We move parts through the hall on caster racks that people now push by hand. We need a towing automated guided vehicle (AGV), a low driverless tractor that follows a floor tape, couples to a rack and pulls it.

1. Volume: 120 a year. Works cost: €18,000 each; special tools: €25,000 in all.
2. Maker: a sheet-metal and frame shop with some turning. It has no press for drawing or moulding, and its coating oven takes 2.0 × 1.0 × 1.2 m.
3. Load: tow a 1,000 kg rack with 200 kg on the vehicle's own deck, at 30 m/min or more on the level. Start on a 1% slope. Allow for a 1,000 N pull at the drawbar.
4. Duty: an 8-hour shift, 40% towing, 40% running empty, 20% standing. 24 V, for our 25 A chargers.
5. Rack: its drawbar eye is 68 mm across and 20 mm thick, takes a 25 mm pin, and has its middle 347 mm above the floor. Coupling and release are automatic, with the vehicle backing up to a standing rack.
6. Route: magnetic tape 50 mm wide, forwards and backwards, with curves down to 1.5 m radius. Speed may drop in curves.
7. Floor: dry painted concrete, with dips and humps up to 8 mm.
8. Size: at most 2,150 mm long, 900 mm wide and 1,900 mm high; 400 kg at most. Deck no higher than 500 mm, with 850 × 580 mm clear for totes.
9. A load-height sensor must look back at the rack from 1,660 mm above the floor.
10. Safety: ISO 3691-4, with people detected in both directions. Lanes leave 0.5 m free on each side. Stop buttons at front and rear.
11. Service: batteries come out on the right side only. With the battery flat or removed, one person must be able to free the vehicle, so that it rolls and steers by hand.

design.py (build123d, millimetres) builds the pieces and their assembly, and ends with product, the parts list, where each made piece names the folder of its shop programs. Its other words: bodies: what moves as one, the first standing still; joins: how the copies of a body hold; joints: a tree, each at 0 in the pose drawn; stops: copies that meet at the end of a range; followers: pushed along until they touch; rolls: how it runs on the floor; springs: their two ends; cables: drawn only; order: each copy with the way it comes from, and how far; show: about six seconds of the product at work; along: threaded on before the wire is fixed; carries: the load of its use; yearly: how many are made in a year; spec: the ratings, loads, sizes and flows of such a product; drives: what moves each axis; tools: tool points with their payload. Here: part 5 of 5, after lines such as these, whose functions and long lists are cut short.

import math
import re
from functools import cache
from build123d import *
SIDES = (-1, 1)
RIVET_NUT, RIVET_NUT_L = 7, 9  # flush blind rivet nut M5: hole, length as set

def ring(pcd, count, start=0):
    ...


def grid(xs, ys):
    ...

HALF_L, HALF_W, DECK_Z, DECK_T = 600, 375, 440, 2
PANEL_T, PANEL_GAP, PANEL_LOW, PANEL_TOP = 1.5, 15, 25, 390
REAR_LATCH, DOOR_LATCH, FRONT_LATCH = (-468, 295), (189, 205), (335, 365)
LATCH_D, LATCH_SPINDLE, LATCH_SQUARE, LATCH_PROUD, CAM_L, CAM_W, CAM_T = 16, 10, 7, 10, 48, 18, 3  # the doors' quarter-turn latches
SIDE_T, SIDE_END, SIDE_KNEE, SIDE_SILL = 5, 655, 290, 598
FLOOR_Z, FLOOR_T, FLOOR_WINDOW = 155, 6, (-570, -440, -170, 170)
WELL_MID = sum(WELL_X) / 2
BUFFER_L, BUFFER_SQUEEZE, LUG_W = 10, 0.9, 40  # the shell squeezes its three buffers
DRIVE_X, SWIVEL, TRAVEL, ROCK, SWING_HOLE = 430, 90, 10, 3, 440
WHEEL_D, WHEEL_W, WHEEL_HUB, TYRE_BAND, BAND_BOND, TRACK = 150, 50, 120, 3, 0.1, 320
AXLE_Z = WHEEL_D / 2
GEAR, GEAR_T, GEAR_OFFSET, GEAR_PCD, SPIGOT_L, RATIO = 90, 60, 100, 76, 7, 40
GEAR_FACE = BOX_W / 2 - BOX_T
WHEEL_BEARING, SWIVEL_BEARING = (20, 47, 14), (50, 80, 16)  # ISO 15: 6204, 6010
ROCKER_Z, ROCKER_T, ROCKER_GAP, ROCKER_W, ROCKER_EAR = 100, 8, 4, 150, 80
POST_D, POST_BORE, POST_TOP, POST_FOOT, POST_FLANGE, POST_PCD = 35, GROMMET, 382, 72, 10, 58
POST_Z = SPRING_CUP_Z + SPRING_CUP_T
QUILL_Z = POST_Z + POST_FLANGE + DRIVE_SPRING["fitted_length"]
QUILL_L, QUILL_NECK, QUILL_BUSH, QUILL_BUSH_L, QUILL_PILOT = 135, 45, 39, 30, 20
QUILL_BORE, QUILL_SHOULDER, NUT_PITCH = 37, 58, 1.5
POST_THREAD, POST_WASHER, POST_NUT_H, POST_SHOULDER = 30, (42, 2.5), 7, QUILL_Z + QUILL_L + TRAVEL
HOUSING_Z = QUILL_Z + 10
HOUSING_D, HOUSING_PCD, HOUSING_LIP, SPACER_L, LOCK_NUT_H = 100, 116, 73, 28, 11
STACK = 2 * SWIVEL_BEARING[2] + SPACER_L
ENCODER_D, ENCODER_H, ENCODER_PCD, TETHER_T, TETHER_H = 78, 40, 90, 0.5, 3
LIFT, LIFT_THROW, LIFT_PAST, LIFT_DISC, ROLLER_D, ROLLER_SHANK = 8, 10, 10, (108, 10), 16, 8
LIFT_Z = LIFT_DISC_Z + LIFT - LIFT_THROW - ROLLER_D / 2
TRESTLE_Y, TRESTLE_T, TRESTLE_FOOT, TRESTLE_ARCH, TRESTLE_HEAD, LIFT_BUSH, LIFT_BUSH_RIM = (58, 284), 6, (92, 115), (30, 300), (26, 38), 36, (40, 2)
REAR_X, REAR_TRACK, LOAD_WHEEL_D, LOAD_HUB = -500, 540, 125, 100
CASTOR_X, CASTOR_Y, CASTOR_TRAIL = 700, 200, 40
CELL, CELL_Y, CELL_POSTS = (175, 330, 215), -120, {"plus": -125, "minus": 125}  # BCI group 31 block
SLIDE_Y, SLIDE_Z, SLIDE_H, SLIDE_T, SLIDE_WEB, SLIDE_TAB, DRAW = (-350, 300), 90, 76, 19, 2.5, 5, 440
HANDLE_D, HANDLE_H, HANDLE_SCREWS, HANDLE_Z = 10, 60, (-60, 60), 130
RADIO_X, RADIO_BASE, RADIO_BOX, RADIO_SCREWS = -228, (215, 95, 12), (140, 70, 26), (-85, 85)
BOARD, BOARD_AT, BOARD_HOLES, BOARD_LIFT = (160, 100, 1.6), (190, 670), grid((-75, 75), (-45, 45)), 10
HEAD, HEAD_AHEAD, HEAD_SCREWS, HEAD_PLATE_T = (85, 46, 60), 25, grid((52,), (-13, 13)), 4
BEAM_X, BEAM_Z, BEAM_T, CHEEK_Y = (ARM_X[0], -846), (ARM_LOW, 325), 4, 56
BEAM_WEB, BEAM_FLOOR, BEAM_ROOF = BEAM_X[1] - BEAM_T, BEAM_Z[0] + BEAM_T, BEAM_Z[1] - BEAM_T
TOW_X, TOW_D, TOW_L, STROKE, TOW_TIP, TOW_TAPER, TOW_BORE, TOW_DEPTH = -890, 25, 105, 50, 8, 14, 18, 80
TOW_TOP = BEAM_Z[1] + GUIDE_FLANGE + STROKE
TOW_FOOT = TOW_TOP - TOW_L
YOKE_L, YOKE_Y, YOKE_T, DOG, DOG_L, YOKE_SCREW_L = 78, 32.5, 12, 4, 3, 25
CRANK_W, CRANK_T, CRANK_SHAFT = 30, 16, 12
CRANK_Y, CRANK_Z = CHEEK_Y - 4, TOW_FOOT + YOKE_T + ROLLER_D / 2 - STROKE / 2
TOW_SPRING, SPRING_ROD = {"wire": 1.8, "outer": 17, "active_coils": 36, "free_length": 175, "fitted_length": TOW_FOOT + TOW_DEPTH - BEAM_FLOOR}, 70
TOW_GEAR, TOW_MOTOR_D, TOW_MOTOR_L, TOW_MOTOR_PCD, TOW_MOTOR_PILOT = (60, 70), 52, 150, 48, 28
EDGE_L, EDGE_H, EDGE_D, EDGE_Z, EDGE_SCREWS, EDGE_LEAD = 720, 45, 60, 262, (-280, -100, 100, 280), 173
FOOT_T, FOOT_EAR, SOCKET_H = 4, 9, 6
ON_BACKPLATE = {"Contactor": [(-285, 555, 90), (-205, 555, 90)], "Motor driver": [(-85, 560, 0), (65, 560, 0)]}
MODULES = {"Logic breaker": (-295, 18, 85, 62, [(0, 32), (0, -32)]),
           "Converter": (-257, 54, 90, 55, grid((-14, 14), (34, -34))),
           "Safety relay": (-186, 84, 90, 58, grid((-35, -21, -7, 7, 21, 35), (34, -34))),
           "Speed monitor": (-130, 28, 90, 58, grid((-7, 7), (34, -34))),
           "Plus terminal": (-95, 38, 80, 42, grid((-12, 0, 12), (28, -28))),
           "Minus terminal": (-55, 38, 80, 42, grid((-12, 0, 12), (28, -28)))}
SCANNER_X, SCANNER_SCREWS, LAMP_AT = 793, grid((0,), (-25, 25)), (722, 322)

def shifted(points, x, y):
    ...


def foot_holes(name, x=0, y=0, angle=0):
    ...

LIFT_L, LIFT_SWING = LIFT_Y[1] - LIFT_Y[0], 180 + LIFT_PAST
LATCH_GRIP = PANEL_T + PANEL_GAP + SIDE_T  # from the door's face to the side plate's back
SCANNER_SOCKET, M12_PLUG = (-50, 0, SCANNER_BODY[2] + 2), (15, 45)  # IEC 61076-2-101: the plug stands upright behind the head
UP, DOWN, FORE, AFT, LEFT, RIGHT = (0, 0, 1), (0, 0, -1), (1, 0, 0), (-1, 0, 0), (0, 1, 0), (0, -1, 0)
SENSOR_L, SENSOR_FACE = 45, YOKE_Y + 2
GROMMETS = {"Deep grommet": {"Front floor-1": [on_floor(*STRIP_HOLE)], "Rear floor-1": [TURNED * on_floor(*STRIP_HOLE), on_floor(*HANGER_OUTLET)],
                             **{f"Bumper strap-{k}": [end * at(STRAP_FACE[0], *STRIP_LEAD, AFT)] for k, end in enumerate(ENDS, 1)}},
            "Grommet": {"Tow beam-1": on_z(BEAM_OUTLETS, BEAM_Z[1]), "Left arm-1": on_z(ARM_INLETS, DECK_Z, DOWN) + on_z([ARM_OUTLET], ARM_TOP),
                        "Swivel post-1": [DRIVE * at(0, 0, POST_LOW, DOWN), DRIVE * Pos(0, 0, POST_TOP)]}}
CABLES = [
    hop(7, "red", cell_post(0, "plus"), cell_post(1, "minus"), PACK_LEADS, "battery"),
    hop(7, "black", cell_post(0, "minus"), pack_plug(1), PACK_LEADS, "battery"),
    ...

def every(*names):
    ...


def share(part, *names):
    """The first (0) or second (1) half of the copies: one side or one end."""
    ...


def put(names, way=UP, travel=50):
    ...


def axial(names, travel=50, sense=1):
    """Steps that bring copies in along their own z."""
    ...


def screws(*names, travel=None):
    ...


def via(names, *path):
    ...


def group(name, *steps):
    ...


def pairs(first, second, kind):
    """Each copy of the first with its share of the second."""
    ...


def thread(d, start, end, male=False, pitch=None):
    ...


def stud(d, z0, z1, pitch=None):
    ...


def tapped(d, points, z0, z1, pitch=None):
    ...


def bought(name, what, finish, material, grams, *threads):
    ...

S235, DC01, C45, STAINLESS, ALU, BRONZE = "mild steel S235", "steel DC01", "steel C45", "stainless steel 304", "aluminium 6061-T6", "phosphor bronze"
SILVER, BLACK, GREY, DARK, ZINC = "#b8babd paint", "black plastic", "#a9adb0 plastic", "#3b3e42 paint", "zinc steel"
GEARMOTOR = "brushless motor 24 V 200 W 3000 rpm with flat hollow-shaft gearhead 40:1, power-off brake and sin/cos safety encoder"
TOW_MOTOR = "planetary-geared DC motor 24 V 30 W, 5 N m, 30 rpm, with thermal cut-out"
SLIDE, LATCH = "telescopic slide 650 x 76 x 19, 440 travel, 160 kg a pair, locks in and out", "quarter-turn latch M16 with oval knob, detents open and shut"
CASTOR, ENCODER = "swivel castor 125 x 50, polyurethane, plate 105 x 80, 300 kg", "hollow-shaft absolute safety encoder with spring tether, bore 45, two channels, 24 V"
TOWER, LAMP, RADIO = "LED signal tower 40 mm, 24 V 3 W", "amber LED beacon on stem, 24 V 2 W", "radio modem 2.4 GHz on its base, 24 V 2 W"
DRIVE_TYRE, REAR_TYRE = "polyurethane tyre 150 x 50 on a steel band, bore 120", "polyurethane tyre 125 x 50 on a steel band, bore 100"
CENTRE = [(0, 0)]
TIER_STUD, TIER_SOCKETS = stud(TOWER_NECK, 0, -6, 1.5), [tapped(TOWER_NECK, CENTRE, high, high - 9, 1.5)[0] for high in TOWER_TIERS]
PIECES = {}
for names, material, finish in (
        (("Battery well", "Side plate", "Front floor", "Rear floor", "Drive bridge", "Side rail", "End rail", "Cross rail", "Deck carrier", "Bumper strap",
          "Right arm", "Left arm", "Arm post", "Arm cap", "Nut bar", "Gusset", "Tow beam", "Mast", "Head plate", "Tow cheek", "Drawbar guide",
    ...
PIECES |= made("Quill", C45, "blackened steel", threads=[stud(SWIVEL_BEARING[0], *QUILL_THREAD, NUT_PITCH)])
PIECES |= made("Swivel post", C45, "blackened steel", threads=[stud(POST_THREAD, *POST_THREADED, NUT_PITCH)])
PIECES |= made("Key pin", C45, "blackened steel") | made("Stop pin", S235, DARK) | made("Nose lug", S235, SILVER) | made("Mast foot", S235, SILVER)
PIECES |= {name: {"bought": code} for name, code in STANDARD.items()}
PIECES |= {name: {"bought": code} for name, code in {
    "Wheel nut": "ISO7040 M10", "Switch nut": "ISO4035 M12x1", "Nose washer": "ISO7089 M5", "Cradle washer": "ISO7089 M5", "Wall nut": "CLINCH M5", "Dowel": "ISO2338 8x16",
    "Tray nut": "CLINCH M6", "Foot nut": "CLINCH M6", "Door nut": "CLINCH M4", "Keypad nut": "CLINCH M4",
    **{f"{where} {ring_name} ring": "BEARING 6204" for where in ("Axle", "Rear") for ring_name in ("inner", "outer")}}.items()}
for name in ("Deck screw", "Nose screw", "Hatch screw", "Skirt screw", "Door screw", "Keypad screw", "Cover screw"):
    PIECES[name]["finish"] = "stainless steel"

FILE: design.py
for entry in (
        ("Deck stud", "hexagon standoff M6 x 20", ZINC, S235, 13, stud(6, 0, -8), *tapped(6, CENTRE, 20, 10)),
        ("Rivet nut", "flush blind rivet nut M5, grip 0.5 to 3", ZINC, S235, 1.4, *tapped(5, CENTRE, 0, -RIVET_NUT_L)),
        ("Hatch nut", "flush slotted rivet nut M5 for plastics, grip 2 to 5", ZINC, S235, 1.4, *tapped(5, CENTRE, 0, -RIVET_NUT_L)),
        ("Panel standoff", "hexagon standoff M5 x 15", ZINC, S235, 6, stud(5, 0, -6), *tapped(5, CENTRE, PANEL_GAP, PANEL_GAP - 10)),
        ("Board standoff", "hexagon standoff M3 x 10", "brass", "brass C360", 2, stud(3, 0, -5), *tapped(3, CENTRE, BOARD_LIFT, BOARD_LIFT - 6)),
        ("Spring rod", "hexagon standoff M6 x 70", ZINC, S235, 45, stud(6, 0, -6), *tapped(6, CENTRE, SPRING_ROD, SPRING_ROD - 10)),
        ("Latch body", LATCH, BLACK, "PA6-GF30", 5, stud(LATCH_D, 0, 0.2 - LATCH_GRIP, 1)),
        ("Latch knob", LATCH, BLACK, "PA6-GF30", 12, *tapped(5, CENTRE, 0.2 - LATCH_GRIP - CAM_T, 12 - LATCH_GRIP - CAM_T)),
        ("Latch cam", "cam 48 for a quarter-turn latch, square 7", ZINC, DC01, 16), ("Latch nut", "panel nut M16 x 1", "nickel", "brass C360", 6, *tapped(LATCH_D, CENTRE, 0, 5, 1)),
        ("Tray slide", SLIDE, ZINC, DC01, 1750), ("Slide runner", SLIDE, ZINC, DC01, 1200),
        ("Tray handle", "bow handle 120 x 60, M5", "aluminium", ALU, 45, *tapped(5, grid(HANDLE_SCREWS, (0,)), 0, 12)),
        ("Arm plug", "push-in cover plug for a 16 mm hole", "#b8babd plastic", "TPE", 1),
        ("Key plug", "push-in cover plug for a 16 mm hole in sheet", "#b8babd plastic", "TPE", 1),
        ("Conduit bush", "split push-in bush for a 17 mm bore, grips a 6 mm lead", "black rubber", "rubber EPDM", 2),
        ("Lift bush", "flanged polymer bush 32 x 36 x 8", "#6b6f73 plastic", "PA6", 3),
        ("Safety edge", "safety edge 45 x 60 x 720 on its rail, 40 overtravel, four-wire", "black rubber", "rubber EPDM", 900, *[thread(5, (0, y, 0), (-10, y, 0)) for y in EDGE_SCREWS]),
        ("Rocker shim", "shim ring DIN 988 16 x 22 x 1", "steel", DC01, 1), ("Post washer", "support ring DIN 988 30 x 42 x 2.5", "steel", "spring steel", 13),
        ("Post nut", "bearing nut KM6 with locking patch, M30 x 1.5", "steel", C45, 43, *tapped(POST_THREAD, CENTRE, 0, POST_NUT_H, NUT_PITCH)),
        ("Door magnet", "pot magnet 25 x 15 with M5 stud, 80 N", ZINC, S235, 50, stud(5, 0, -SIDE_T)),
        ("Nose buffer", "rubber buffer 15 x 10, M5 stud and nut", "black rubber", "rubber NR", 6, stud(5, 0, -SIDE_T), *tapped(5, CENTRE, BUFFER_L, BUFFER_L - 6.5)),
        ("Switch strip", "flexible safety switch strip 80 x 4, cut to length, four-wire", "black rubber", "rubber EPDM", 380),
        ("Gearbox", GEARMOTOR, "#8d9196 paint", "aluminium A380", 3300, *[thread(6, (x, GEAR_FACE, z), (x, GEAR_FACE - 15, z)) for x, z in shifted(ring(GEAR_PCD, 4, 45), 0, AXLE_Z)]),
        ("Wheel motor", GEARMOTOR, "black paint", "aluminium A380", 2000), ("Wheel brake", GEARMOTOR, ZINC, S235, 600),
        ("Wheel encoder", GEARMOTOR, BLACK, "PA6-GF30", 80), ("Output sleeve", GEARMOTOR, "steel", C45, 160),
        ("Axle key", "parallel key DIN 6885 A 6 x 6 x 40", "steel", C45, 11), ("Axle washer", "hardened washer DIN 6340 for M8, 23 x 4", "blackened steel", "alloy steel 42CrMo4", 11),
        ("Drive tyre", DRIVE_TYRE, "#b5451f rubber", "TPU", 310), ("Drive band", DRIVE_TYRE, "steel", S235, 455),
        ("Rear tyre", REAR_TYRE, "#b5451f rubber", "TPU", 205), ("Rear band", REAR_TYRE, "steel", S235, 380),
        ("Grommet", "split push-in grommet, bore 19, for a 25 mm hole", "black rubber", "rubber EPDM", 2),
        ("Deep grommet", "split push-in grommet, bore 19, for a 25 mm hole in 5 to 6 mm plate", "black rubber", "rubber EPDM", 2.5),
        ("Guide sensor", "magnetic guide sensor, 16 elements, RS-485, 24 V 1 W", "#27569c plastic", "ABS", 300),
        ("Rocker pin", "shoulder screw ISO 7379 16 x 16, M12", "blackened steel", "alloy steel 42CrMo4", 78, stud(12, 0, -18)),
        ("Rocker nut", "all-metal lock nut ISO 7042 M12", ZINC, C45, 16, *tapped(12, CENTRE, 0, 12)),
        ("Quill bush", "PTFE-lined bush 35 x 39 x 30", "#6b6f73 plastic", "PTFE", 52),
        ("Yoke screw", "dog-point set screw ISO 4028 M6 x 25", "blackened steel", "alloy steel 42CrMo4", 4, stud(6, 0, DOG_L - YOKE_SCREW_L)),
        ("Swivel inner ring", "sealed ball bearing 6010-2RS, 50 x 80 x 16", "steel", "bearing steel 100Cr6", 90),
        ("Swivel outer ring", "sealed ball bearing 6010-2RS, 50 x 80 x 16", "steel", "bearing steel 100Cr6", 170),
        ("Lock nut", "bearing nut KM10 with locking patch, M50 x 1.5", "steel", C45, 140, *tapped(SWIVEL_BEARING[0], CENTRE, 0, LOCK_NUT_H, NUT_PITCH)),
        ("Swivel encoder", ENCODER, "black paint", ALU, 220), ("Encoder tether", ENCODER, "stainless steel", "stainless spring steel 301", 4),
        ("Encoder hub", ENCODER, "steel", STAINLESS, 150, thread(4, (0, -28.5, ENCODER_H + 6), (0, -QUILL_NECK / 2, ENCODER_H + 6))),
        ("Castor plate", CASTOR, ZINC, S235, 900), ("Castor fork", CASTOR, ZINC, S235, 700), ("Castor wheel", CASTOR, "#b5451f rubber", "TPU", 1100),
        ("Battery", "sealed lead battery 12 V 105 Ah", "#4a4d52 plastic", "ABS", 30500),
        ("Battery pad", "self-adhesive foam pad 140 x 40 x 8", "black rubber", "foam", 6),
        ("Junction box", "M12 junction box, 8 ports and 2 trunks, 24 V", "#d9a514 plastic", "PA6-GF30", 280),
        ("Battery plug", "blind-mating battery plug 24 V 75 A", "#c0281e plastic", "PC", 110), ("Battery socket", "floating battery socket 24 V 75 A", "#c0281e plastic", "PC", 120),
        ("Main fuse", "strip fuse 40 A 32 V in holder", BLACK, "PA6-GF30", 90), ("Isolator", "battery isolator switch 100 A 24 V", "#c0281e plastic", "PA6-GF30", 220, *tapped(5, foot_holes("Isolator"), 0, FOOT_T)),
        ("Horn", "melody horn 24 V 3 W", BLACK, "ABS", 200),
        ("Scanner", "safety laser scanner IEC 61496 type 3, four field sets to 2 m on two complementary input pairs, 24 V 6 W", "#17161c plastic", "PC", 500,
         *tapped(5, SCANNER_SCREWS, 0, 12), thread(12, SCANNER_SOCKET, (*SCANNER_SOCKET[:2], SCANNER_SOCKET[2] + 8), True, 1)),
        ("Scanner plug", "keyed straight M12 plug, 12 poles, moulded on its lead", BLACK, "PA6-GF30", 15, *tapped(12, CENTRE, 0, 10, 1)),
        ("Lamp stem", LAMP, BLACK, "PA6-GF30", 70, stud(6, 0, -8)), ("Lamp dome", LAMP, "#e8920c plastic", "PC", 35),
        ("Tag reader", "RFID floor tag reader, RS-485, 24 V 2 W", "#27569c plastic", "PBT-GF30", 300),
        ("Earthing strap", "conductive rubber earthing strap 24 x 3", "black rubber", "rubber NR", 20),
        ("Cable duct", "wiring duct 50 x 20", GREY, "PVC", 260),
        ("Stop button", "emergency stop head 40 mm, twist release", "#d8261c plastic", "PA6", 35, stud(22, 1, -16, 1.5)),
        ("Stop plate", "yellow legend plate 60 mm", "#e8c916 plastic", "PC", 3),
        ("Contact block", "stop contact block, two break contacts, 24 V 3 A", BLACK, "PA6-GF30", 40, *tapped(22, CENTRE, 0, 18, 1.5)),
        ("Cable entry", "cable entry plate with strain relief, split, 11 cables", BLACK, "PA6-GF30", 70),
        ("Contactor", "DC contactor 24 V 80 A, coil 7 W", BLACK, "PA6-GF30", 380),
        ("Motor driver", "brushless driver 24 V 200 W, 25 A peak, safe torque off, encoder loop-through, RS-485", "#2e3033 paint", ALU, 700),
        ("Mounting rail", "top-hat rail EN 60715 35 x 7.5", ZINC, "galvanised steel DX51D", 110),
        ("Logic breaker", "rail-clip circuit breaker 10 A DC", "white plastic", "PA6", 120), ("Converter", "rail-clip converter 24 V to 24 V 150 W, common minus, cut-out at 21 V", "#27569c plastic", "PC", 350),
        ("Safety relay", "rail-clip configurable two-channel safety controller PL e, with two-pole 2 A brake output, 24 V 5 W", "#e8c916 plastic", "PC", 400),
        ("Speed monitor", "rail-clip safe motion monitor for two speed encoders and one angle encoder, RS-485, 24 V 2 W", "#e8c916 plastic", "PC", 130),
        ("Plus terminal", "rail-clip distribution terminal 76 A, red", "#c0281e plastic", "PA6", 110), ("Minus terminal", "rail-clip distribution terminal 76 A, blue", "#27569c plastic", "PA6", 110),
        ("Tower body", TOWER, "white plastic", "ABS", 120, stud(22, 0, -20, 1.5), TIER_SOCKETS[0]), ("Amber tier", TOWER, "#e8920c plastic", "PC", 30, TIER_STUD, TIER_SOCKETS[1]),
        ("Red tier", TOWER, "#d8261c plastic", "PC", 35, TIER_STUD, TIER_SOCKETS[2]), ("Tower cap", TOWER, "white plastic", "ABS", 8, TIER_STUD),
        ("Key switch", "key switch 22 mm, off - run, 24 V 10 A", BLACK, "PA6", 40, stud(22, 0, -16, 1.5)),
        ("Start button", "start button 22 mm, 24 V", "white plastic", "PA6", 30, stud(22, 0, -16, 1.5)),
        ("Charge socket", "keyed charge socket 22 mm, 24 V 25 A, fused, with pilot contact", BLACK, "PA6-GF30", 45, stud(22, 0, -16, 1.5)),
        ("Tow socket", "keyed panel socket 22 mm for an M12 T-coded power plug, 24 V 12 A", BLACK, "PA6-GF30", 35, stud(22, 0, -16, 1.5)),
        ("Coupling socket", "keyed panel socket 22 mm for an M12 signal plug, 12 poles, 24 V 1.5 A", BLACK, "PA6-GF30", 35, stud(22, 0, -16, 1.5)),
        ("Panel nut", "panel nut M22 x 1.5", BLACK, "PA6-GF30", 3, *tapped(22, CENTRE, 0, 6, 1.5)),
        ("Radio base", RADIO, "#5560c4 plastic", "ABS", 200, *tapped(4, grid(RADIO_SCREWS, (0,)), 0, 10)), ("Radio", RADIO, GREY, "ABS", 260),
        ("Operator panel", "operator panel with display and keys, RS-485, 24 V 3 W", "#c9cdc8 plastic", "ABS", 300),
        ("Mast sensor", "photoelectric load-height sensor 24 V 2 W", "#8d9196 plastic", "ABS", 220, *tapped(4, HEAD_SCREWS, 0, 9)),
        ("Tow motor", TOW_MOTOR, "#2e3033 paint", "aluminium A380", 1400, *tapped(5, ring(TOW_MOTOR_PCD, 3), 0, 12)), ("Tow motor shaft", TOW_MOTOR, "steel", C45, 36),
        *[(name, "cam follower KR16, M6", "steel", "bearing steel 100Cr6", 19, stud(6, -ROLLER_SHANK, -CRANK_T)) for name in ("Crank roller", "Lift roller")],
        ("Rack sensor", "flush inductive switch M12, steel face, 24 V, 6 mm", "nickel", "brass C360", 25, stud(12, 0, SENSOR_L - 5, 1)),
        ("Proximity switch", "inductive switch M12, 24 V, 4 mm", "brass", "brass C360", 25, stud(12, 0, SENSOR_L - 5, 1))):
    PIECES |= bought(*entry)

SIDE_NAMES = ("left", "right")
RIGHT_PANELS, LEFT_PANELS = ("Rear panel", "Battery door", "Front panel"), ("Left rear panel", "Left door", "Left front panel")
SKIRTS = ("Rear skirt", "Door skirt", "Front skirt")


def wheel_steps(k):
    """Axle, bearing and wheel of one side of the drive unit."""
    outward, inward = ((LEFT, RIGHT), (RIGHT, LEFT))[k]
    return [group(f"{SIDE_NAMES[k]} axle", put(share(k, "Stub axle")), put(share(k, "Bearing cap"), inward, 100),
                  put(share(k, "Axle inner ring", "Axle outer ring"), inward, 100), *axial(share(k, "Axle key"), 15)),
            put([f"@{SIDE_NAMES[k]} axle"], outward, 90), *axial(share(k, "Cap screw"), 27), *axial(share(k, "Axle washer"), 5), *axial(share(k, "Axle screw"), 22),
            group(f"{SIDE_NAMES[k]} wheel", put(share(k, "Drive hub")), put(share(k, "Drive band", "Drive tyre"), outward, 55)),
            put([f"@{SIDE_NAMES[k]} wheel"], outward, 50), *axial(share(k, "Wheel screw"), 30)]


def rear_wheel_steps(k):
    rings = zip(share(k, "Rear inner ring"), share(k, "Rear outer ring"))
    return [group(f"{SIDE_NAMES[k]} rear wheel", put(share(k, "Rear hub")), put(share(k, "Rear band", "Rear tyre"), LEFT, 55), *[step for pair in rings for step in axial(list(pair), 20)],
                  put(share(k, "Rear axle"), LEFT, 100), *axial(share(k, "Axle spacer"), 40)),
            group(f"{SIDE_NAMES[k]} rear fork", put(share(k, "Rear fork")), put([f"@{SIDE_NAMES[k]} rear wheel"], DOWN, 100), *axial(share(k, "Rear axle screw"), 22)),
            put([f"@{SIDE_NAMES[k]} rear fork"], DOWN, 140)]

def grommets(*holders):
    """The copies that sit in those pieces."""
    return [copy for name, seats in GROMMETS.items()
            for copy, seat in zip(every(name), [holder for holder, places in seats.items() for _ in places]) if seat in holders]


def end_steps(k):
    name, way = (("front", FORE), ("rear", AFT))[k]
    return [group(f"{name} foam", put(share(k, "Bumper")), put(share(k, "Switch strip"), DOWN, 90)),
            group(f"{name} bumper", put(share(k, "Bumper strap")), *axial(grommets(*share(k, "Bumper strap")), 10), put([f"@{name} foam"], way, 240)), put([f"@{name} bumper"], way, 240)]


def stop_steps(k):
    return [*axial([f"Stop plate-{k + 1}"], 10), *axial([f"Stop button-{k + 1}"], 25), *axial([f"Contact block-{k + 1}"], 20)]


def cover_steps(k, *fittings):
    name = ("Nose", "Tail")[k]
    return [group(name, put(every(name)), put(share(k, "Left window"), DOWN, 200), put(share(k, "Right window"), DOWN, 200), *fittings), put([f"@{name}"], UP, 300)]


def scanner_steps(k):
    name = ("front scanner", "rear scanner")[k]
    return [group(name, put(share(k, "Scanner cradle")), *axial(share(k, "Scanner"), 70), *axial(share(k, "Scanner screw"), 14)), put([f"@{name}"], UP, 100),
            *axial(share(k, "Cradle washer"), 5), *axial(share(k, "Cradle screw"), 12), *axial(share(k, "Scanner plug"), 12)]


def panel_steps(k):
    way, (rear, door, front) = (RIGHT, LEFT)[k], (RIGHT_PANELS, LEFT_PANELS)[k]
    padded = lambda panel, pad, *more: group(panel, put(every(panel)), put(share(k, pad), way, 15), *more)
    return [padded(door, "Door skirt", put(share(k, "Door pull"), way, 15), put(share(k, "Latch body", "Latch knob"), way, 30), *axial(share(k, "Latch nut"), 25),
                   *axial(share(k, "Latch cam"), 10, -1), *axial(share(k, "Cam screw"), 10)), via([f"@{door}"], (11, 0, 0), (0, 60 * way[1], 0)),
            padded(rear, "Rear skirt"), put([f"@{rear}"], way, 60), padded(front, "Front skirt"), put([f"@{front}"], way, 60)]


ORDER = [
    put(["Battery well-1"]), put(every("Slide bar"), UP, 230), put(["Tray stop-1"]), put(["Side plate-1"], RIGHT), put(["Side plate-2"], LEFT), put(["Front floor-1"], FORE, 550), put(["Rear floor-1"], AFT, 400), put(["Drive bridge-1"], UP, 220),
    put(every("Lift trestle", "Castor rib"), UP, 200),
    put(every("Side rail")), put(["End rail-1"], FORE), put(["End rail-2"], AFT), put(every("Cross rail")),
    group("carrier", put(["Deck carrier-1"]), put(every("Nut bar"), DOWN, 10)), put(["@carrier"]), put(every("Nose lug")), put(every("Scanner lug")), put(every("Sensor hanger"), DOWN, 20),
    put(every("Dowel"), UP, 20), put(share(1, "Guide sensor"), AFT, 30), *axial(share(1, "Guide sensor screw"), 42),
    *end_steps(0), *end_steps(1), *screws("Strap screw"),
    *axial(every("Lift bush"), 10), group("lift", put(["Lift shaft-1"]), *axial(["Lift roller-1"], 20)), put(["@lift"], RIGHT, 300),
    via(every("Lift dog"), (0, 0, -15), (300, 0, 0)), *screws("Lift stop"),
    group("rocker", put(["Rocker plate-1"]), put(["Stop pin-1"], UP, 15), *axial(every("Rocker bush"), 15)),
    group("spring cup", put(["Spring cup-1"]), put(["Swivel post-1"], UP, 75), *screws("Post screw"), *axial(grommets("Swivel post-1")[:1], 10)),
    group("quill", put(["Quill-1"]), *axial(every("Quill bush"), 35)),
    group("swivel", put(["Swivel housing-1"]), put(["Swivel inner ring-2", "Swivel outer ring-2"], DOWN, 65), put(["Inner spacer-1", "Outer spacer-1"], DOWN, 50),
          put(["Swivel inner ring-1", "Swivel outer ring-1"], DOWN, 20), put(["Top plate-1"], DOWN, 20), *screws("Housing screw"), put(["@quill"], DOWN, 140), put(["Lock nut-1"], UP, 70)),
    group("drive unit", put(["Motor frame-1"]), put(["@rocker"], UP, 70), put(every("Rocker shim"), DOWN, 90), *axial(every("Rocker pin"), 35), *axial(every("Rocker nut"), 20),
          *[via(share(k, "Gearbox", "Wheel motor", "Wheel brake", "Wheel encoder", "Output sleeve"), (0, 8 * side, 0), (0, 0, -100)) for k, side in enumerate(SIDES)],
          *wheel_steps(0), *wheel_steps(1), put(share(0, "Guide sensor"), FORE, 30), *axial(share(0, "Guide sensor screw"), 42),
          put(["@spring cup"], UP, 70), *screws("Cup screw"), put(["Drive spring-1"], UP, 280), put(["@swivel"], UP, 220), *axial(every("Post washer"), 55), *axial(share(0, "Post nut"), 50),
          *axial(["Key pin-1"], 15), put(every("Swivel encoder", "Encoder hub", "Encoder tether"), UP, 125), *screws("Encoder screw", "Hub set screw")),
    put(["@drive unit"], DOWN, 380), *screws("Drive bolt", travel=260),
    via(["Lift disc-1"], (0, 0, 40), (300, 0, 0)), via(share(1, "Post nut"), (0, 0, 30), (300, 0, 0)), *axial(grommets("Swivel post-1")[1:], 10),
    *rear_wheel_steps(0), *rear_wheel_steps(1), *[put(share(k, "Castor plate", "Castor fork", "Castor wheel"), DOWN, 140) for k in (0, 1)],
    *screws("Wheel bolt", travel=170), put(share(0, "Wheel nut"), UP, 290), via(share(1, "Wheel nut"), (0, 0, 25), (-400, 0, 0)),
    put(["Battery socket-1"], RIGHT, 20), *axial(share(1, "Plug screw"), 10), put(["Cable duct-1"], RIGHT, 30), *screws("Duct screw"),
    put(every("Junction box")[:2], UP, 290), via(["Horn-1"], (0, 0, 65), (200, 0, 0)), via(["Isolator-1"], (0, 0, 10), (0, 130, 0), (0, 0, 280)),
    *axial(grommets("Front floor-1", "Rear floor-1"), 20), put(every("Tag reader", "Earthing strap"), DOWN, 170),
    *screws("Unit screw", travel=290), *screws("Isolator screw", "Reader screw", "Earthing screw", travel=170), *scanner_steps(0), *scanner_steps(1),
    *[put([stem, dome], UP, 20) for stem, dome in zip(every("Lamp stem"), every("Lamp dome"))],
    *axial(every("Nose buffer", "Panel standoff", "Door magnet"), 15), *screws("Door peg"), *cover_steps(0, *stop_steps(0)), *cover_steps(1, *axial(every("Hatch nut"), 12)),
    *axial(every("Nose washer"), 5), *screws("Nose screw"),
    put(every("Rivet nut"), UP, 15), put(every("Rear deck", "Middle deck", "Front deck")), *screws("Deck screw"), *axial(every("Deck stud"), 15),
    group("backplate", put(["Backplate-1"]), *axial(every("Foot nut"), 10), put(["Cable entry-1"], UP, 10), *screws("Entry screw"),
          put(every(*ON_BACKPLATE, "Mounting rail"), LEFT, 60), *screws("Backplate screw", "Rail screw"), *[put(every(name), FORE, 300) for name in MODULES],
          *axial(every("Board standoff"), 10), put(["Controller board-1"], LEFT), *screws("Board screw")),
    group("cabinet", put(["Cabinet-1"]), put(["Cabinet front-1"], FORE), put(["Cabinet back-1"], AFT),
          *[via(every("Door nut")[k::2], (0, -8, 0), (0, 0, -30 * way), (0, 30, 0)) for k, way in enumerate(SIDES)],
          *axial(every("Keypad nut"), 40), put(["Radio base-1", "Radio-1"], UP, 20), *screws("Radio screw", travel=40),
          via(["@backplate"], (0, 0, 24), (0, 130, 0)),
          put(every("Tower body", "Amber tier", "Red tier", "Tower cap"), UP, 25), *axial(every("Key switch", "Start button", "Charge socket", "Tow socket", "Coupling socket", "Operator panel"), 45),
          *axial(every("Panel nut"), 45), *screws("Keypad screw"), *stop_steps(2)),
    put(["@cabinet"]), *screws("Cabinet bolt", travel=430),
    put(["Cabinet door-1"], LEFT), *screws("Door screw"),
    group("coupling", put(["Tow beam-1"]), put(every("Tow cheek"), AFT, 90), put(["Conduit-1"], RIGHT, 140), put(["Drawbar guide-1"]),
          put(["Arm post-1"], RIGHT), put(["Arm post-2"], LEFT), put(every("Right arm", "Left arm")),
          *axial(every("Arm cap"), 10), put(["Gusset-1"], RIGHT), put(["Gusset-2"], LEFT), put(["Mast foot-1"]), put(["Mast-1"]), put(["Head plate-1"]),
          put(["Mast sensor-1"], UP, 20), *screws("Head screw"), *axial(grommets("Tow beam-1", "Left arm-1") + every("Conduit bush"), 10),
          via(["Tow motor-1", "Tow motor shaft-1"], (0, -30, 0), (-100, 0, 0)), via(every("Tow motor screw"), (0, 34, 0), (-100, 0, 0)),
          group("crank", put(["Crank-1"]), *axial(["Crank roller-1"], 20)), via(["@crank"], (0, CRANK_T + 2, 0), (-100, 0, 0)), *screws("Crank screw"),
          put(["Pin yoke-1"], AFT, 100), put(["Spring rod-1"], UP, 120), put(["Tow spring-1"], UP, 120), put(["Pin guide-1"], UP, 75), *screws("Guide screw"), put(["Tow pin-1"], UP, 90), *axial(["Yoke screw-1"], 30),
          put(["Junction box-3"], AFT, 90), *screws("Box screw"), put(every("Switch nut")[:2], AFT, 30), *axial(every("Proximity switch", "Rack sensor"), 30), *axial(every("Switch nut")[2:], 42),
          group("tow cover", put(["Tow cover-1"]), put(["Safety edge-1"], AFT, 15), *screws("Edge screw")), put(["@tow cover"], AFT, 30), *screws("Cover screw")),
    put(["@coupling"], UP, 400), *screws("Arm bolt", travel=60), *axial(every("Arm plug"), 10),
    group("hatch", put(["Tail hatch-1"]), *stop_steps(1)), via(["@hatch"], (0, 0, 10), (16, 0, 8), (0, 0, 250)), *screws("Hatch screw"),
    group("battery pack", put(["Battery tray-1"]), *axial(every("Tray nut", "Wall nut"), 10), put(["Tray handle-1"], RIGHT, 10), *screws("Handle screw"),
          put(every("Battery plug", "Main fuse"), LEFT, 10), *axial(share(0, "Plug screw"), 10), *screws("Fuse screw"),
          *[put(share(k, "Tray slide", "Slide runner"), way, 10) for k, way in enumerate((AFT, FORE))], *screws("Tray screw", travel=30),
          *axial(every("Battery pad")[:4], 10), put(every("Battery"), UP, 220),
          group("hold-down", put(["Hold-down bar-1"]), *axial(every("Battery pad")[4:], 10)), put(["@hold-down"]), *screws("Hold-down screw")),
    put(["@battery pack"], RIGHT, 680), put(every("Slide shim"), RIGHT, 680),
    *[via(row, (30 * way, 0, 0), (0, y, 0)) for k, way in enumerate((1, -1)) for row, y in ((share(k, "Slide screw")[:1], -60), (share(k, "Slide screw")[1:], 260))],
    *panel_steps(0), *panel_steps(1), *axial(every("Round cup", "Oval cup"), 25), *screws("Latch screw", "Skirt screw"), *axial(["Key plug-1"], 10),
]

JOINS = [
    # MIG fillets
    *[[plate, other, "weld"] for plate in every("Side plate") for other in every("Battery well", "Front floor", "Rear floor", "Drive bridge")],
    *[[rail, other, "weld"] for rail in every("Side rail") for other in every("End rail", "Cross rail", "Deck carrier")],
    *pairs("Side plate", "Side rail", "weld"), *pairs("End rail", "Deck carrier", "weld"), *pairs("Cross rail", "Deck carrier", "weld"),
    *[["Battery well-1", floor, "weld"] for floor in every("Front floor", "Rear floor")],
    *[[arm, other, "weld"] for k, arm in enumerate(every("Right arm", "Left arm")) for other in (f"Arm post-{k + 1}", f"Arm cap-{k + 1}", f"Gusset-{k + 1}")],
    *pairs("Arm post", "Gusset", "weld"), *pairs("Arm post", "Tow beam", "weld"), ["Arm post-1", "Arm cap-3", "weld"], ["Arm post-2", "Arm cap-4", "weld"],
    *[[floor, lug, "weld"] for floor, lug in zip(every("Front floor", "Rear floor"), every("Nose lug"))], ["Rocker plate-1", "Stop pin-1", "weld"],
    ["Left arm-1", "Mast foot-1", "weld"], ["Mast foot-1", "Mast-1", "weld"], ["Mast-1", "Head plate-1", "weld"], *pairs("Gusset", "Tow beam", "weld"),
    *[join for a, b in (("Tow beam", "Tow cheek"), ("Tow beam", "Drawbar guide"), ("Deck carrier", "Nut bar"), ("Battery well", "Slide bar"), ("Battery well", "Tray stop"),
                        ("Rear floor", "Sensor hanger"), ("Front floor", "Castor rib"), ("Side plate", "Castor rib"), ("Drive bridge", "Lift trestle"), ("Tow cheek", "Conduit"),
                        ("Cabinet", "Cabinet front"), ("Cabinet", "Cabinet back")) for join in pairs(a, b, "weld")],
    *[[floor, lug, "weld"] for k, floor in enumerate(every("Front floor", "Rear floor")) for lug in share(k, "Scanner lug")],
    # contact adhesive or their own backing under rubber and foam, methacrylate under windows and pulls
    *pairs("Bumper strap", "Bumper", "glue"), *pairs("Bumper", "Switch strip", "glue"),
    *[[f"{panel}-1", f"{pad}-{k + 1}", "glue"] for k, panels in enumerate((RIGHT_PANELS, LEFT_PANELS)) for panel, pad in zip(panels, SKIRTS)],
    *[[cover, pane, "glue"] for k, cover in enumerate(every("Nose", "Tail")) for pane in share(k, "Left window", "Right window")],
    *[[door, f"Door pull-{k + 1}", "glue"] for k, door in enumerate(every("Battery door", "Left door"))],
    *[[holder, pad, "glue"] for holder, pad in zip(every("Battery tray") * 4 + every("Hold-down bar"), every("Battery pad"))],
    # retaining compound in the tyres' bands, thread-locking adhesive in the stub axles
    *pairs("Drive hub", "Drive band", "glue"), *pairs("Rear hub", "Rear band", "glue"), *pairs("Stub axle", "Axle screw", "glue"),
    # The swivel's rings and the axles' outer rings are slip fits, clamped or shut in by their neighbours.
    *[join for a, b in (("Rear hub", "Rear outer ring"), ("Stub axle", "Axle inner ring"), ("Rocker plate", "Rocker bush"), ("Quill", "Quill bush"),
                        ("Lift trestle", "Lift bush"), ("Left front panel", "Key plug"), ("Conduit", "Conduit bush"),
                        ("Deck carrier", "Dowel"), ("Battery tray", "Wall nut"), ("Battery tray", "Tray nut"), ("Backplate", "Foot nut"), ("Cabinet", "Door nut"), ("Cabinet", "Keypad nut")) for join in pairs(a, b, "press")],
    *[[holder, grommet, "press"] for seats in GROMMETS.values() for holder in seats for grommet in grommets(holder)],
    *[[rail, nut, "crimp"] for rail, nut in zip(every("Side rail") * 2, every("Rivet nut"))], *pairs("Tail", "Hatch nut", "crimp"),
    *[[arm, plug, "press"] for arm, plug in zip(every("Right arm", "Left arm") * 2, every("Arm plug"))],
    # Each module's sprung clip snaps behind the rail's flange; it is drawn as a rigid hook
    *[["Mounting rail-1", f"{name}-1", "clamp"] for name in MODULES],
]

BODIES = {
    "chassis": ["Battery well-1"],
    "quill": every("Quill", "Quill bush", "Key pin", "Swivel inner ring", "Inner spacer", "Lock nut", "Encoder hub", "Hub set screw"),
    "post": every("Rocker plate", "Rocker bush", "Stop pin", "Spring cup", "Cup screw", "Swivel post", "Post screw", "Post washer", "Post nut", "Lift disc", "Drive spring")
            + grommets("Swivel post-1"),
    "lift": every("Lift shaft", "Lift roller", "Lift dog"),
    "drive box": every("Motor frame", "Gearbox", "Wheel motor", "Wheel brake", "Wheel encoder", "Axle outer ring", "Bearing cap", "Cap screw", "Rocker pin", "Rocker shim", "Rocker nut")
                 + share(0, "Guide sensor", "Guide sensor screw"),
    "battery": every("Battery tray", "Slide runner", "Tray screw", "Wall nut", "Tray nut", "Tray handle", "Handle screw", "Battery", "Battery pad", "Hold-down bar", "Hold-down screw",
                     "Main fuse", "Fuse screw", "Battery plug") + share(0, "Plug screw"),
    "crank": every("Tow motor shaft", "Crank", "Crank screw", "Crank roller"),
    "tow pin": every("Tow pin", "Pin yoke", "Yoke screw"),
}
JOINTS = [
    {"name": "swivel", "type": "hinge", "on": "chassis", "moves": "quill", "at": [DRIVE_X, 0, HOUSING_Z + STACK / 2], "axis": UP, "range": [-SWIVEL, SWIVEL]},
    # The spring keeps the drive wheels on a floor that dips or rises between the castors and the rear wheels.
    {"name": "suspension", "type": "slide", "on": "quill", "moves": "post", "at": [DRIVE_X, 0, QUILL_Z + QUILL_L / 2], "axis": UP, "range": [-TRAVEL, TRAVEL]},
    {"name": "rocker", "type": "hinge", "on": "post", "moves": "drive box", "at": [DRIVE_X, 0, ROCKER_Z], "axis": FORE, "range": [-ROCK, ROCK], "holds_by": "load", "after": {"suspension": TRAVEL}},
    # With the pack dead or out, half a turn of a hexagon key (20 N m) lifts the drive wheels 8 off the floor; the vehicle then rolls and steers on its castors.
    # Lifted, the spring holds the shaft on its stop past dead centre; lowered, it hangs on the other stop.
    {"name": "drive lift", "type": "hinge", "on": "chassis", "moves": "lift", "at": [DRIVE_X, sum(TRESTLE_Y) / 2, LIFT_Z], "axis": LEFT, "range": [0, LIFT_SWING],
     "holds_by": "hand", "after": {"suspension": LIFT}},
    {"name": "tow crank", "type": "hinge", "on": "chassis", "moves": "crank", "at": [TOW_X, -CHEEK_Y, CRANK_Z], "axis": LEFT, "range": [0, 180]},
    {"name": "tow pin", "type": "slide", "on": "chassis", "moves": "tow pin", "at": [TOW_X, 0, BEAM_Z[1]], "axis": UP, "range": [-STROKE, 0]},
    {"name": "battery tray", "type": "slide", "on": "chassis", "moves": "battery", "at": [WELL_MID, CELL_Y, SLIDE_Z], "axis": RIGHT, "range": [0, DRAW], "holds_by": ["Tray slide-1", "Slide runner-1"]},
]
# A door hangs on two pegs, with magnets at its rear edge and a quarter-turn latch at its front; it lifts off.
for k, (name, door, side) in enumerate(zip(("right", "left"), every("Battery door", "Left door"), SIDES)):
    spot, way = [DOOR_LATCH[0], side * HALF_W, DOOR_LATCH[1]], (0, side, 0)
    BODIES |= {f"{name} door": [door, *share(k, "Door skirt", "Door pull", "Latch body", "Latch nut")], f"{name} latch": share(k, "Latch knob", "Latch cam", "Cam screw")}
    JOINTS += [{"name": f"{name} door", "type": "slide", "on": "chassis", "moves": f"{name} door", "at": spot, "axis": way, "range": [0, DRAW + 60], "loose": True, "after": {f"{name} latch": 90}},
               {"name": f"{name} latch", "type": "hinge", "on": f"{name} door", "moves": f"{name} latch", "at": spot, "axis": LEFT, "range": [0, 90], "holds_by": share(k, "Latch body", "Latch knob")}]
for k, (name, side) in enumerate(zip(SIDE_NAMES, (1, -1))):
    BODIES |= {f"{name} wheel": share(k, "Output sleeve", "Stub axle", "Axle key", "Axle washer", "Axle screw", "Axle inner ring", "Drive hub", "Drive band", "Drive tyre", "Wheel screw"),
               f"{name} rear wheel": share(k, "Rear hub", "Rear band", "Rear tyre", "Rear outer ring"),
               f"{name} castor": share(k, "Castor fork"), f"{name} castor wheel": share(k, "Castor wheel")}
    JOINTS += [{"name": f"{name} {moves}", "type": "hinge", "on": on, "moves": f"{name} {moves}", "at": spot, "axis": axis} for moves, on, spot, axis in (
        ("wheel", "drive box", [DRIVE_X, side * TRACK / 2, AXLE_Z], LEFT),
        ("rear wheel", "chassis", [REAR_X, side * REAR_TRACK / 2, LOAD_WHEEL_D / 2], LEFT),
        ("castor", "chassis", [CASTOR_X, side * CASTOR_Y, FLOOR_Z - 30], UP),
        ("castor wheel", f"{name} castor", [CASTOR_X - CASTOR_TRAIL, side * CASTOR_Y, LOAD_WHEEL_D / 2], LEFT))]

# It brakes at 0.5 m/s2 after 0.09 s. The speed monitor allows full speed only within 10 degrees of swivel, where the stop of 0.4 m lies in the scanner's stop field of 0.65 m.
# Backing, and up to 45 degrees, it allows 0.15 m/s: the bumper's face and its leading flank, which swings about the rear axle, each run on 35 mm, into 75 and 56 of foam.
# Beyond 45 degrees it allows 0.08 m/s, and the flank runs on 20 mm. Shell and side panels stand within 10 of the foam's face, so curves need the 0.5 m of side room of ISO 3691-4.
# A shift of 40 % towing (17 A), 40 % running empty (6 A) and 20 % standing (2.5 A) takes 78 of the 105 Ah; towing alone, the pack lasts 5 hours.
MOTOR_TORQUE, MOTOR_PEAK, MOTOR_RPM, GEAR_YIELD = 0.64, 0.95, 3000, 0.85  # N m at the motor


def steer(angle):
    """The two wheels swing the drive unit by turning against each other."""
    turn = round(angle * TRACK / WHEEL_D)
    return {"swivel": angle, "left wheel": -turn, "right wheel": turn}


product = {
    "name": "Towing AGV",
    "yearly": 120,
    "pieces": PIECES,
    "bodies": BODIES,
    "joins": JOINS,
    "joints": JOINTS,
    "stops": [*[{"joint": "swivel", "at": way * SWIVEL, "between": ["Stop pin-1", "Top plate-1"]} for way in SIDES],
              {"joint": "suspension", "at": -TRAVEL, "between": ["Post washer-1", "Quill-1"]},
              {"joint": "suspension", "at": TRAVEL, "between": ["Quill-1", "Swivel post-1"]},
              *[{"joint": "drive lift", "at": angle, "between": ["Lift dog-1", stop]} for angle, stop in zip((0, LIFT_SWING), every("Lift stop"))],
              {"joint": "battery tray", "at": 0, "between": ["Battery tray-1", "Tray stop-1"]},
              {"joint": "battery tray", "at": DRAW, "between": ["Slide runner-1", "Tray slide-1"]},
              *[{"joint": "rocker", "at": way * ROCK, "between": ["Rocker plate-1", "Motor frame-1"]} for way in SIDES]],
    "followers": [{"joint": "tow pin", "between": ["Pin yoke-1", "Crank roller-1"], "toward": 1}],
    "springs": [{"copy": "Drive spring-1", "from": ["post", [DRIVE_X, 0, POST_Z + POST_FLANGE]], "to": ["quill", [DRIVE_X, 0, QUILL_Z]]},
                {"copy": "Tow spring-1", "from": ["chassis", [TOW_X, 0, BEAM_FLOOR]], "to": ["tow pin", [TOW_X, 0, TOW_FOOT + TOW_DEPTH]]}],
    "rolls": {"along": FORE, "wheels": [[f"{name} {wheel}", f"{tyre}-{k + 1}"] for k, name in enumerate(SIDE_NAMES)
                                        for wheel, tyre in (("wheel", "Drive tyre"), ("rear wheel", "Rear tyre"), ("castor wheel", "Castor wheel"))]},
    "drives": [*[{"joint": f"{name} wheel", "by": share(k, "Gearbox", "Output sleeve"), "rated": round(MOTOR_TORQUE * RATIO * GEAR_YIELD), "peak": round(MOTOR_PEAK * RATIO * GEAR_YIELD),
                  "speed": MOTOR_RPM * 6 / RATIO, "brake": True} for k, name in enumerate(SIDE_NAMES)],
               {"joint": "tow crank", "by": ["Tow motor-1", "Tow motor shaft-1"], "rated": 5, "peak": 12, "speed": 180}],
    # The deck carries 200 kg. The 1,000 kg rack stands on its own castors and only pulls on the pin: see the loads.
    "tools": [{"on": "Middle deck-1", "at": [0, 0, DECK_Z], "payload_kg": 200}],
    "carries": [{"on": ["Middle deck-1"], "newtons": 2000}],
    "cables": CABLES,
    "order": ORDER,
    "show": [*[{"move": steer(angle), "seconds": 0.8} for angle in (60, -45, 0)],
             {"move": {"tow crank": 180}, "seconds": 1},
             {"move": {"roll": -200}, "seconds": 1.5},
             {"move": {"tow crank": 0}, "seconds": 1},
             {"move": {"roll": 500}, "seconds": 1.8}],
    "spec": {"grams": 300000,
             "volts": 24, "run_hours": 8,
             "loads": [{"on": "Tow pin-1", "newtons": 1000, "way": AFT, "at": [TOW_X, 0, TOW_TOP - 35]}]},
}
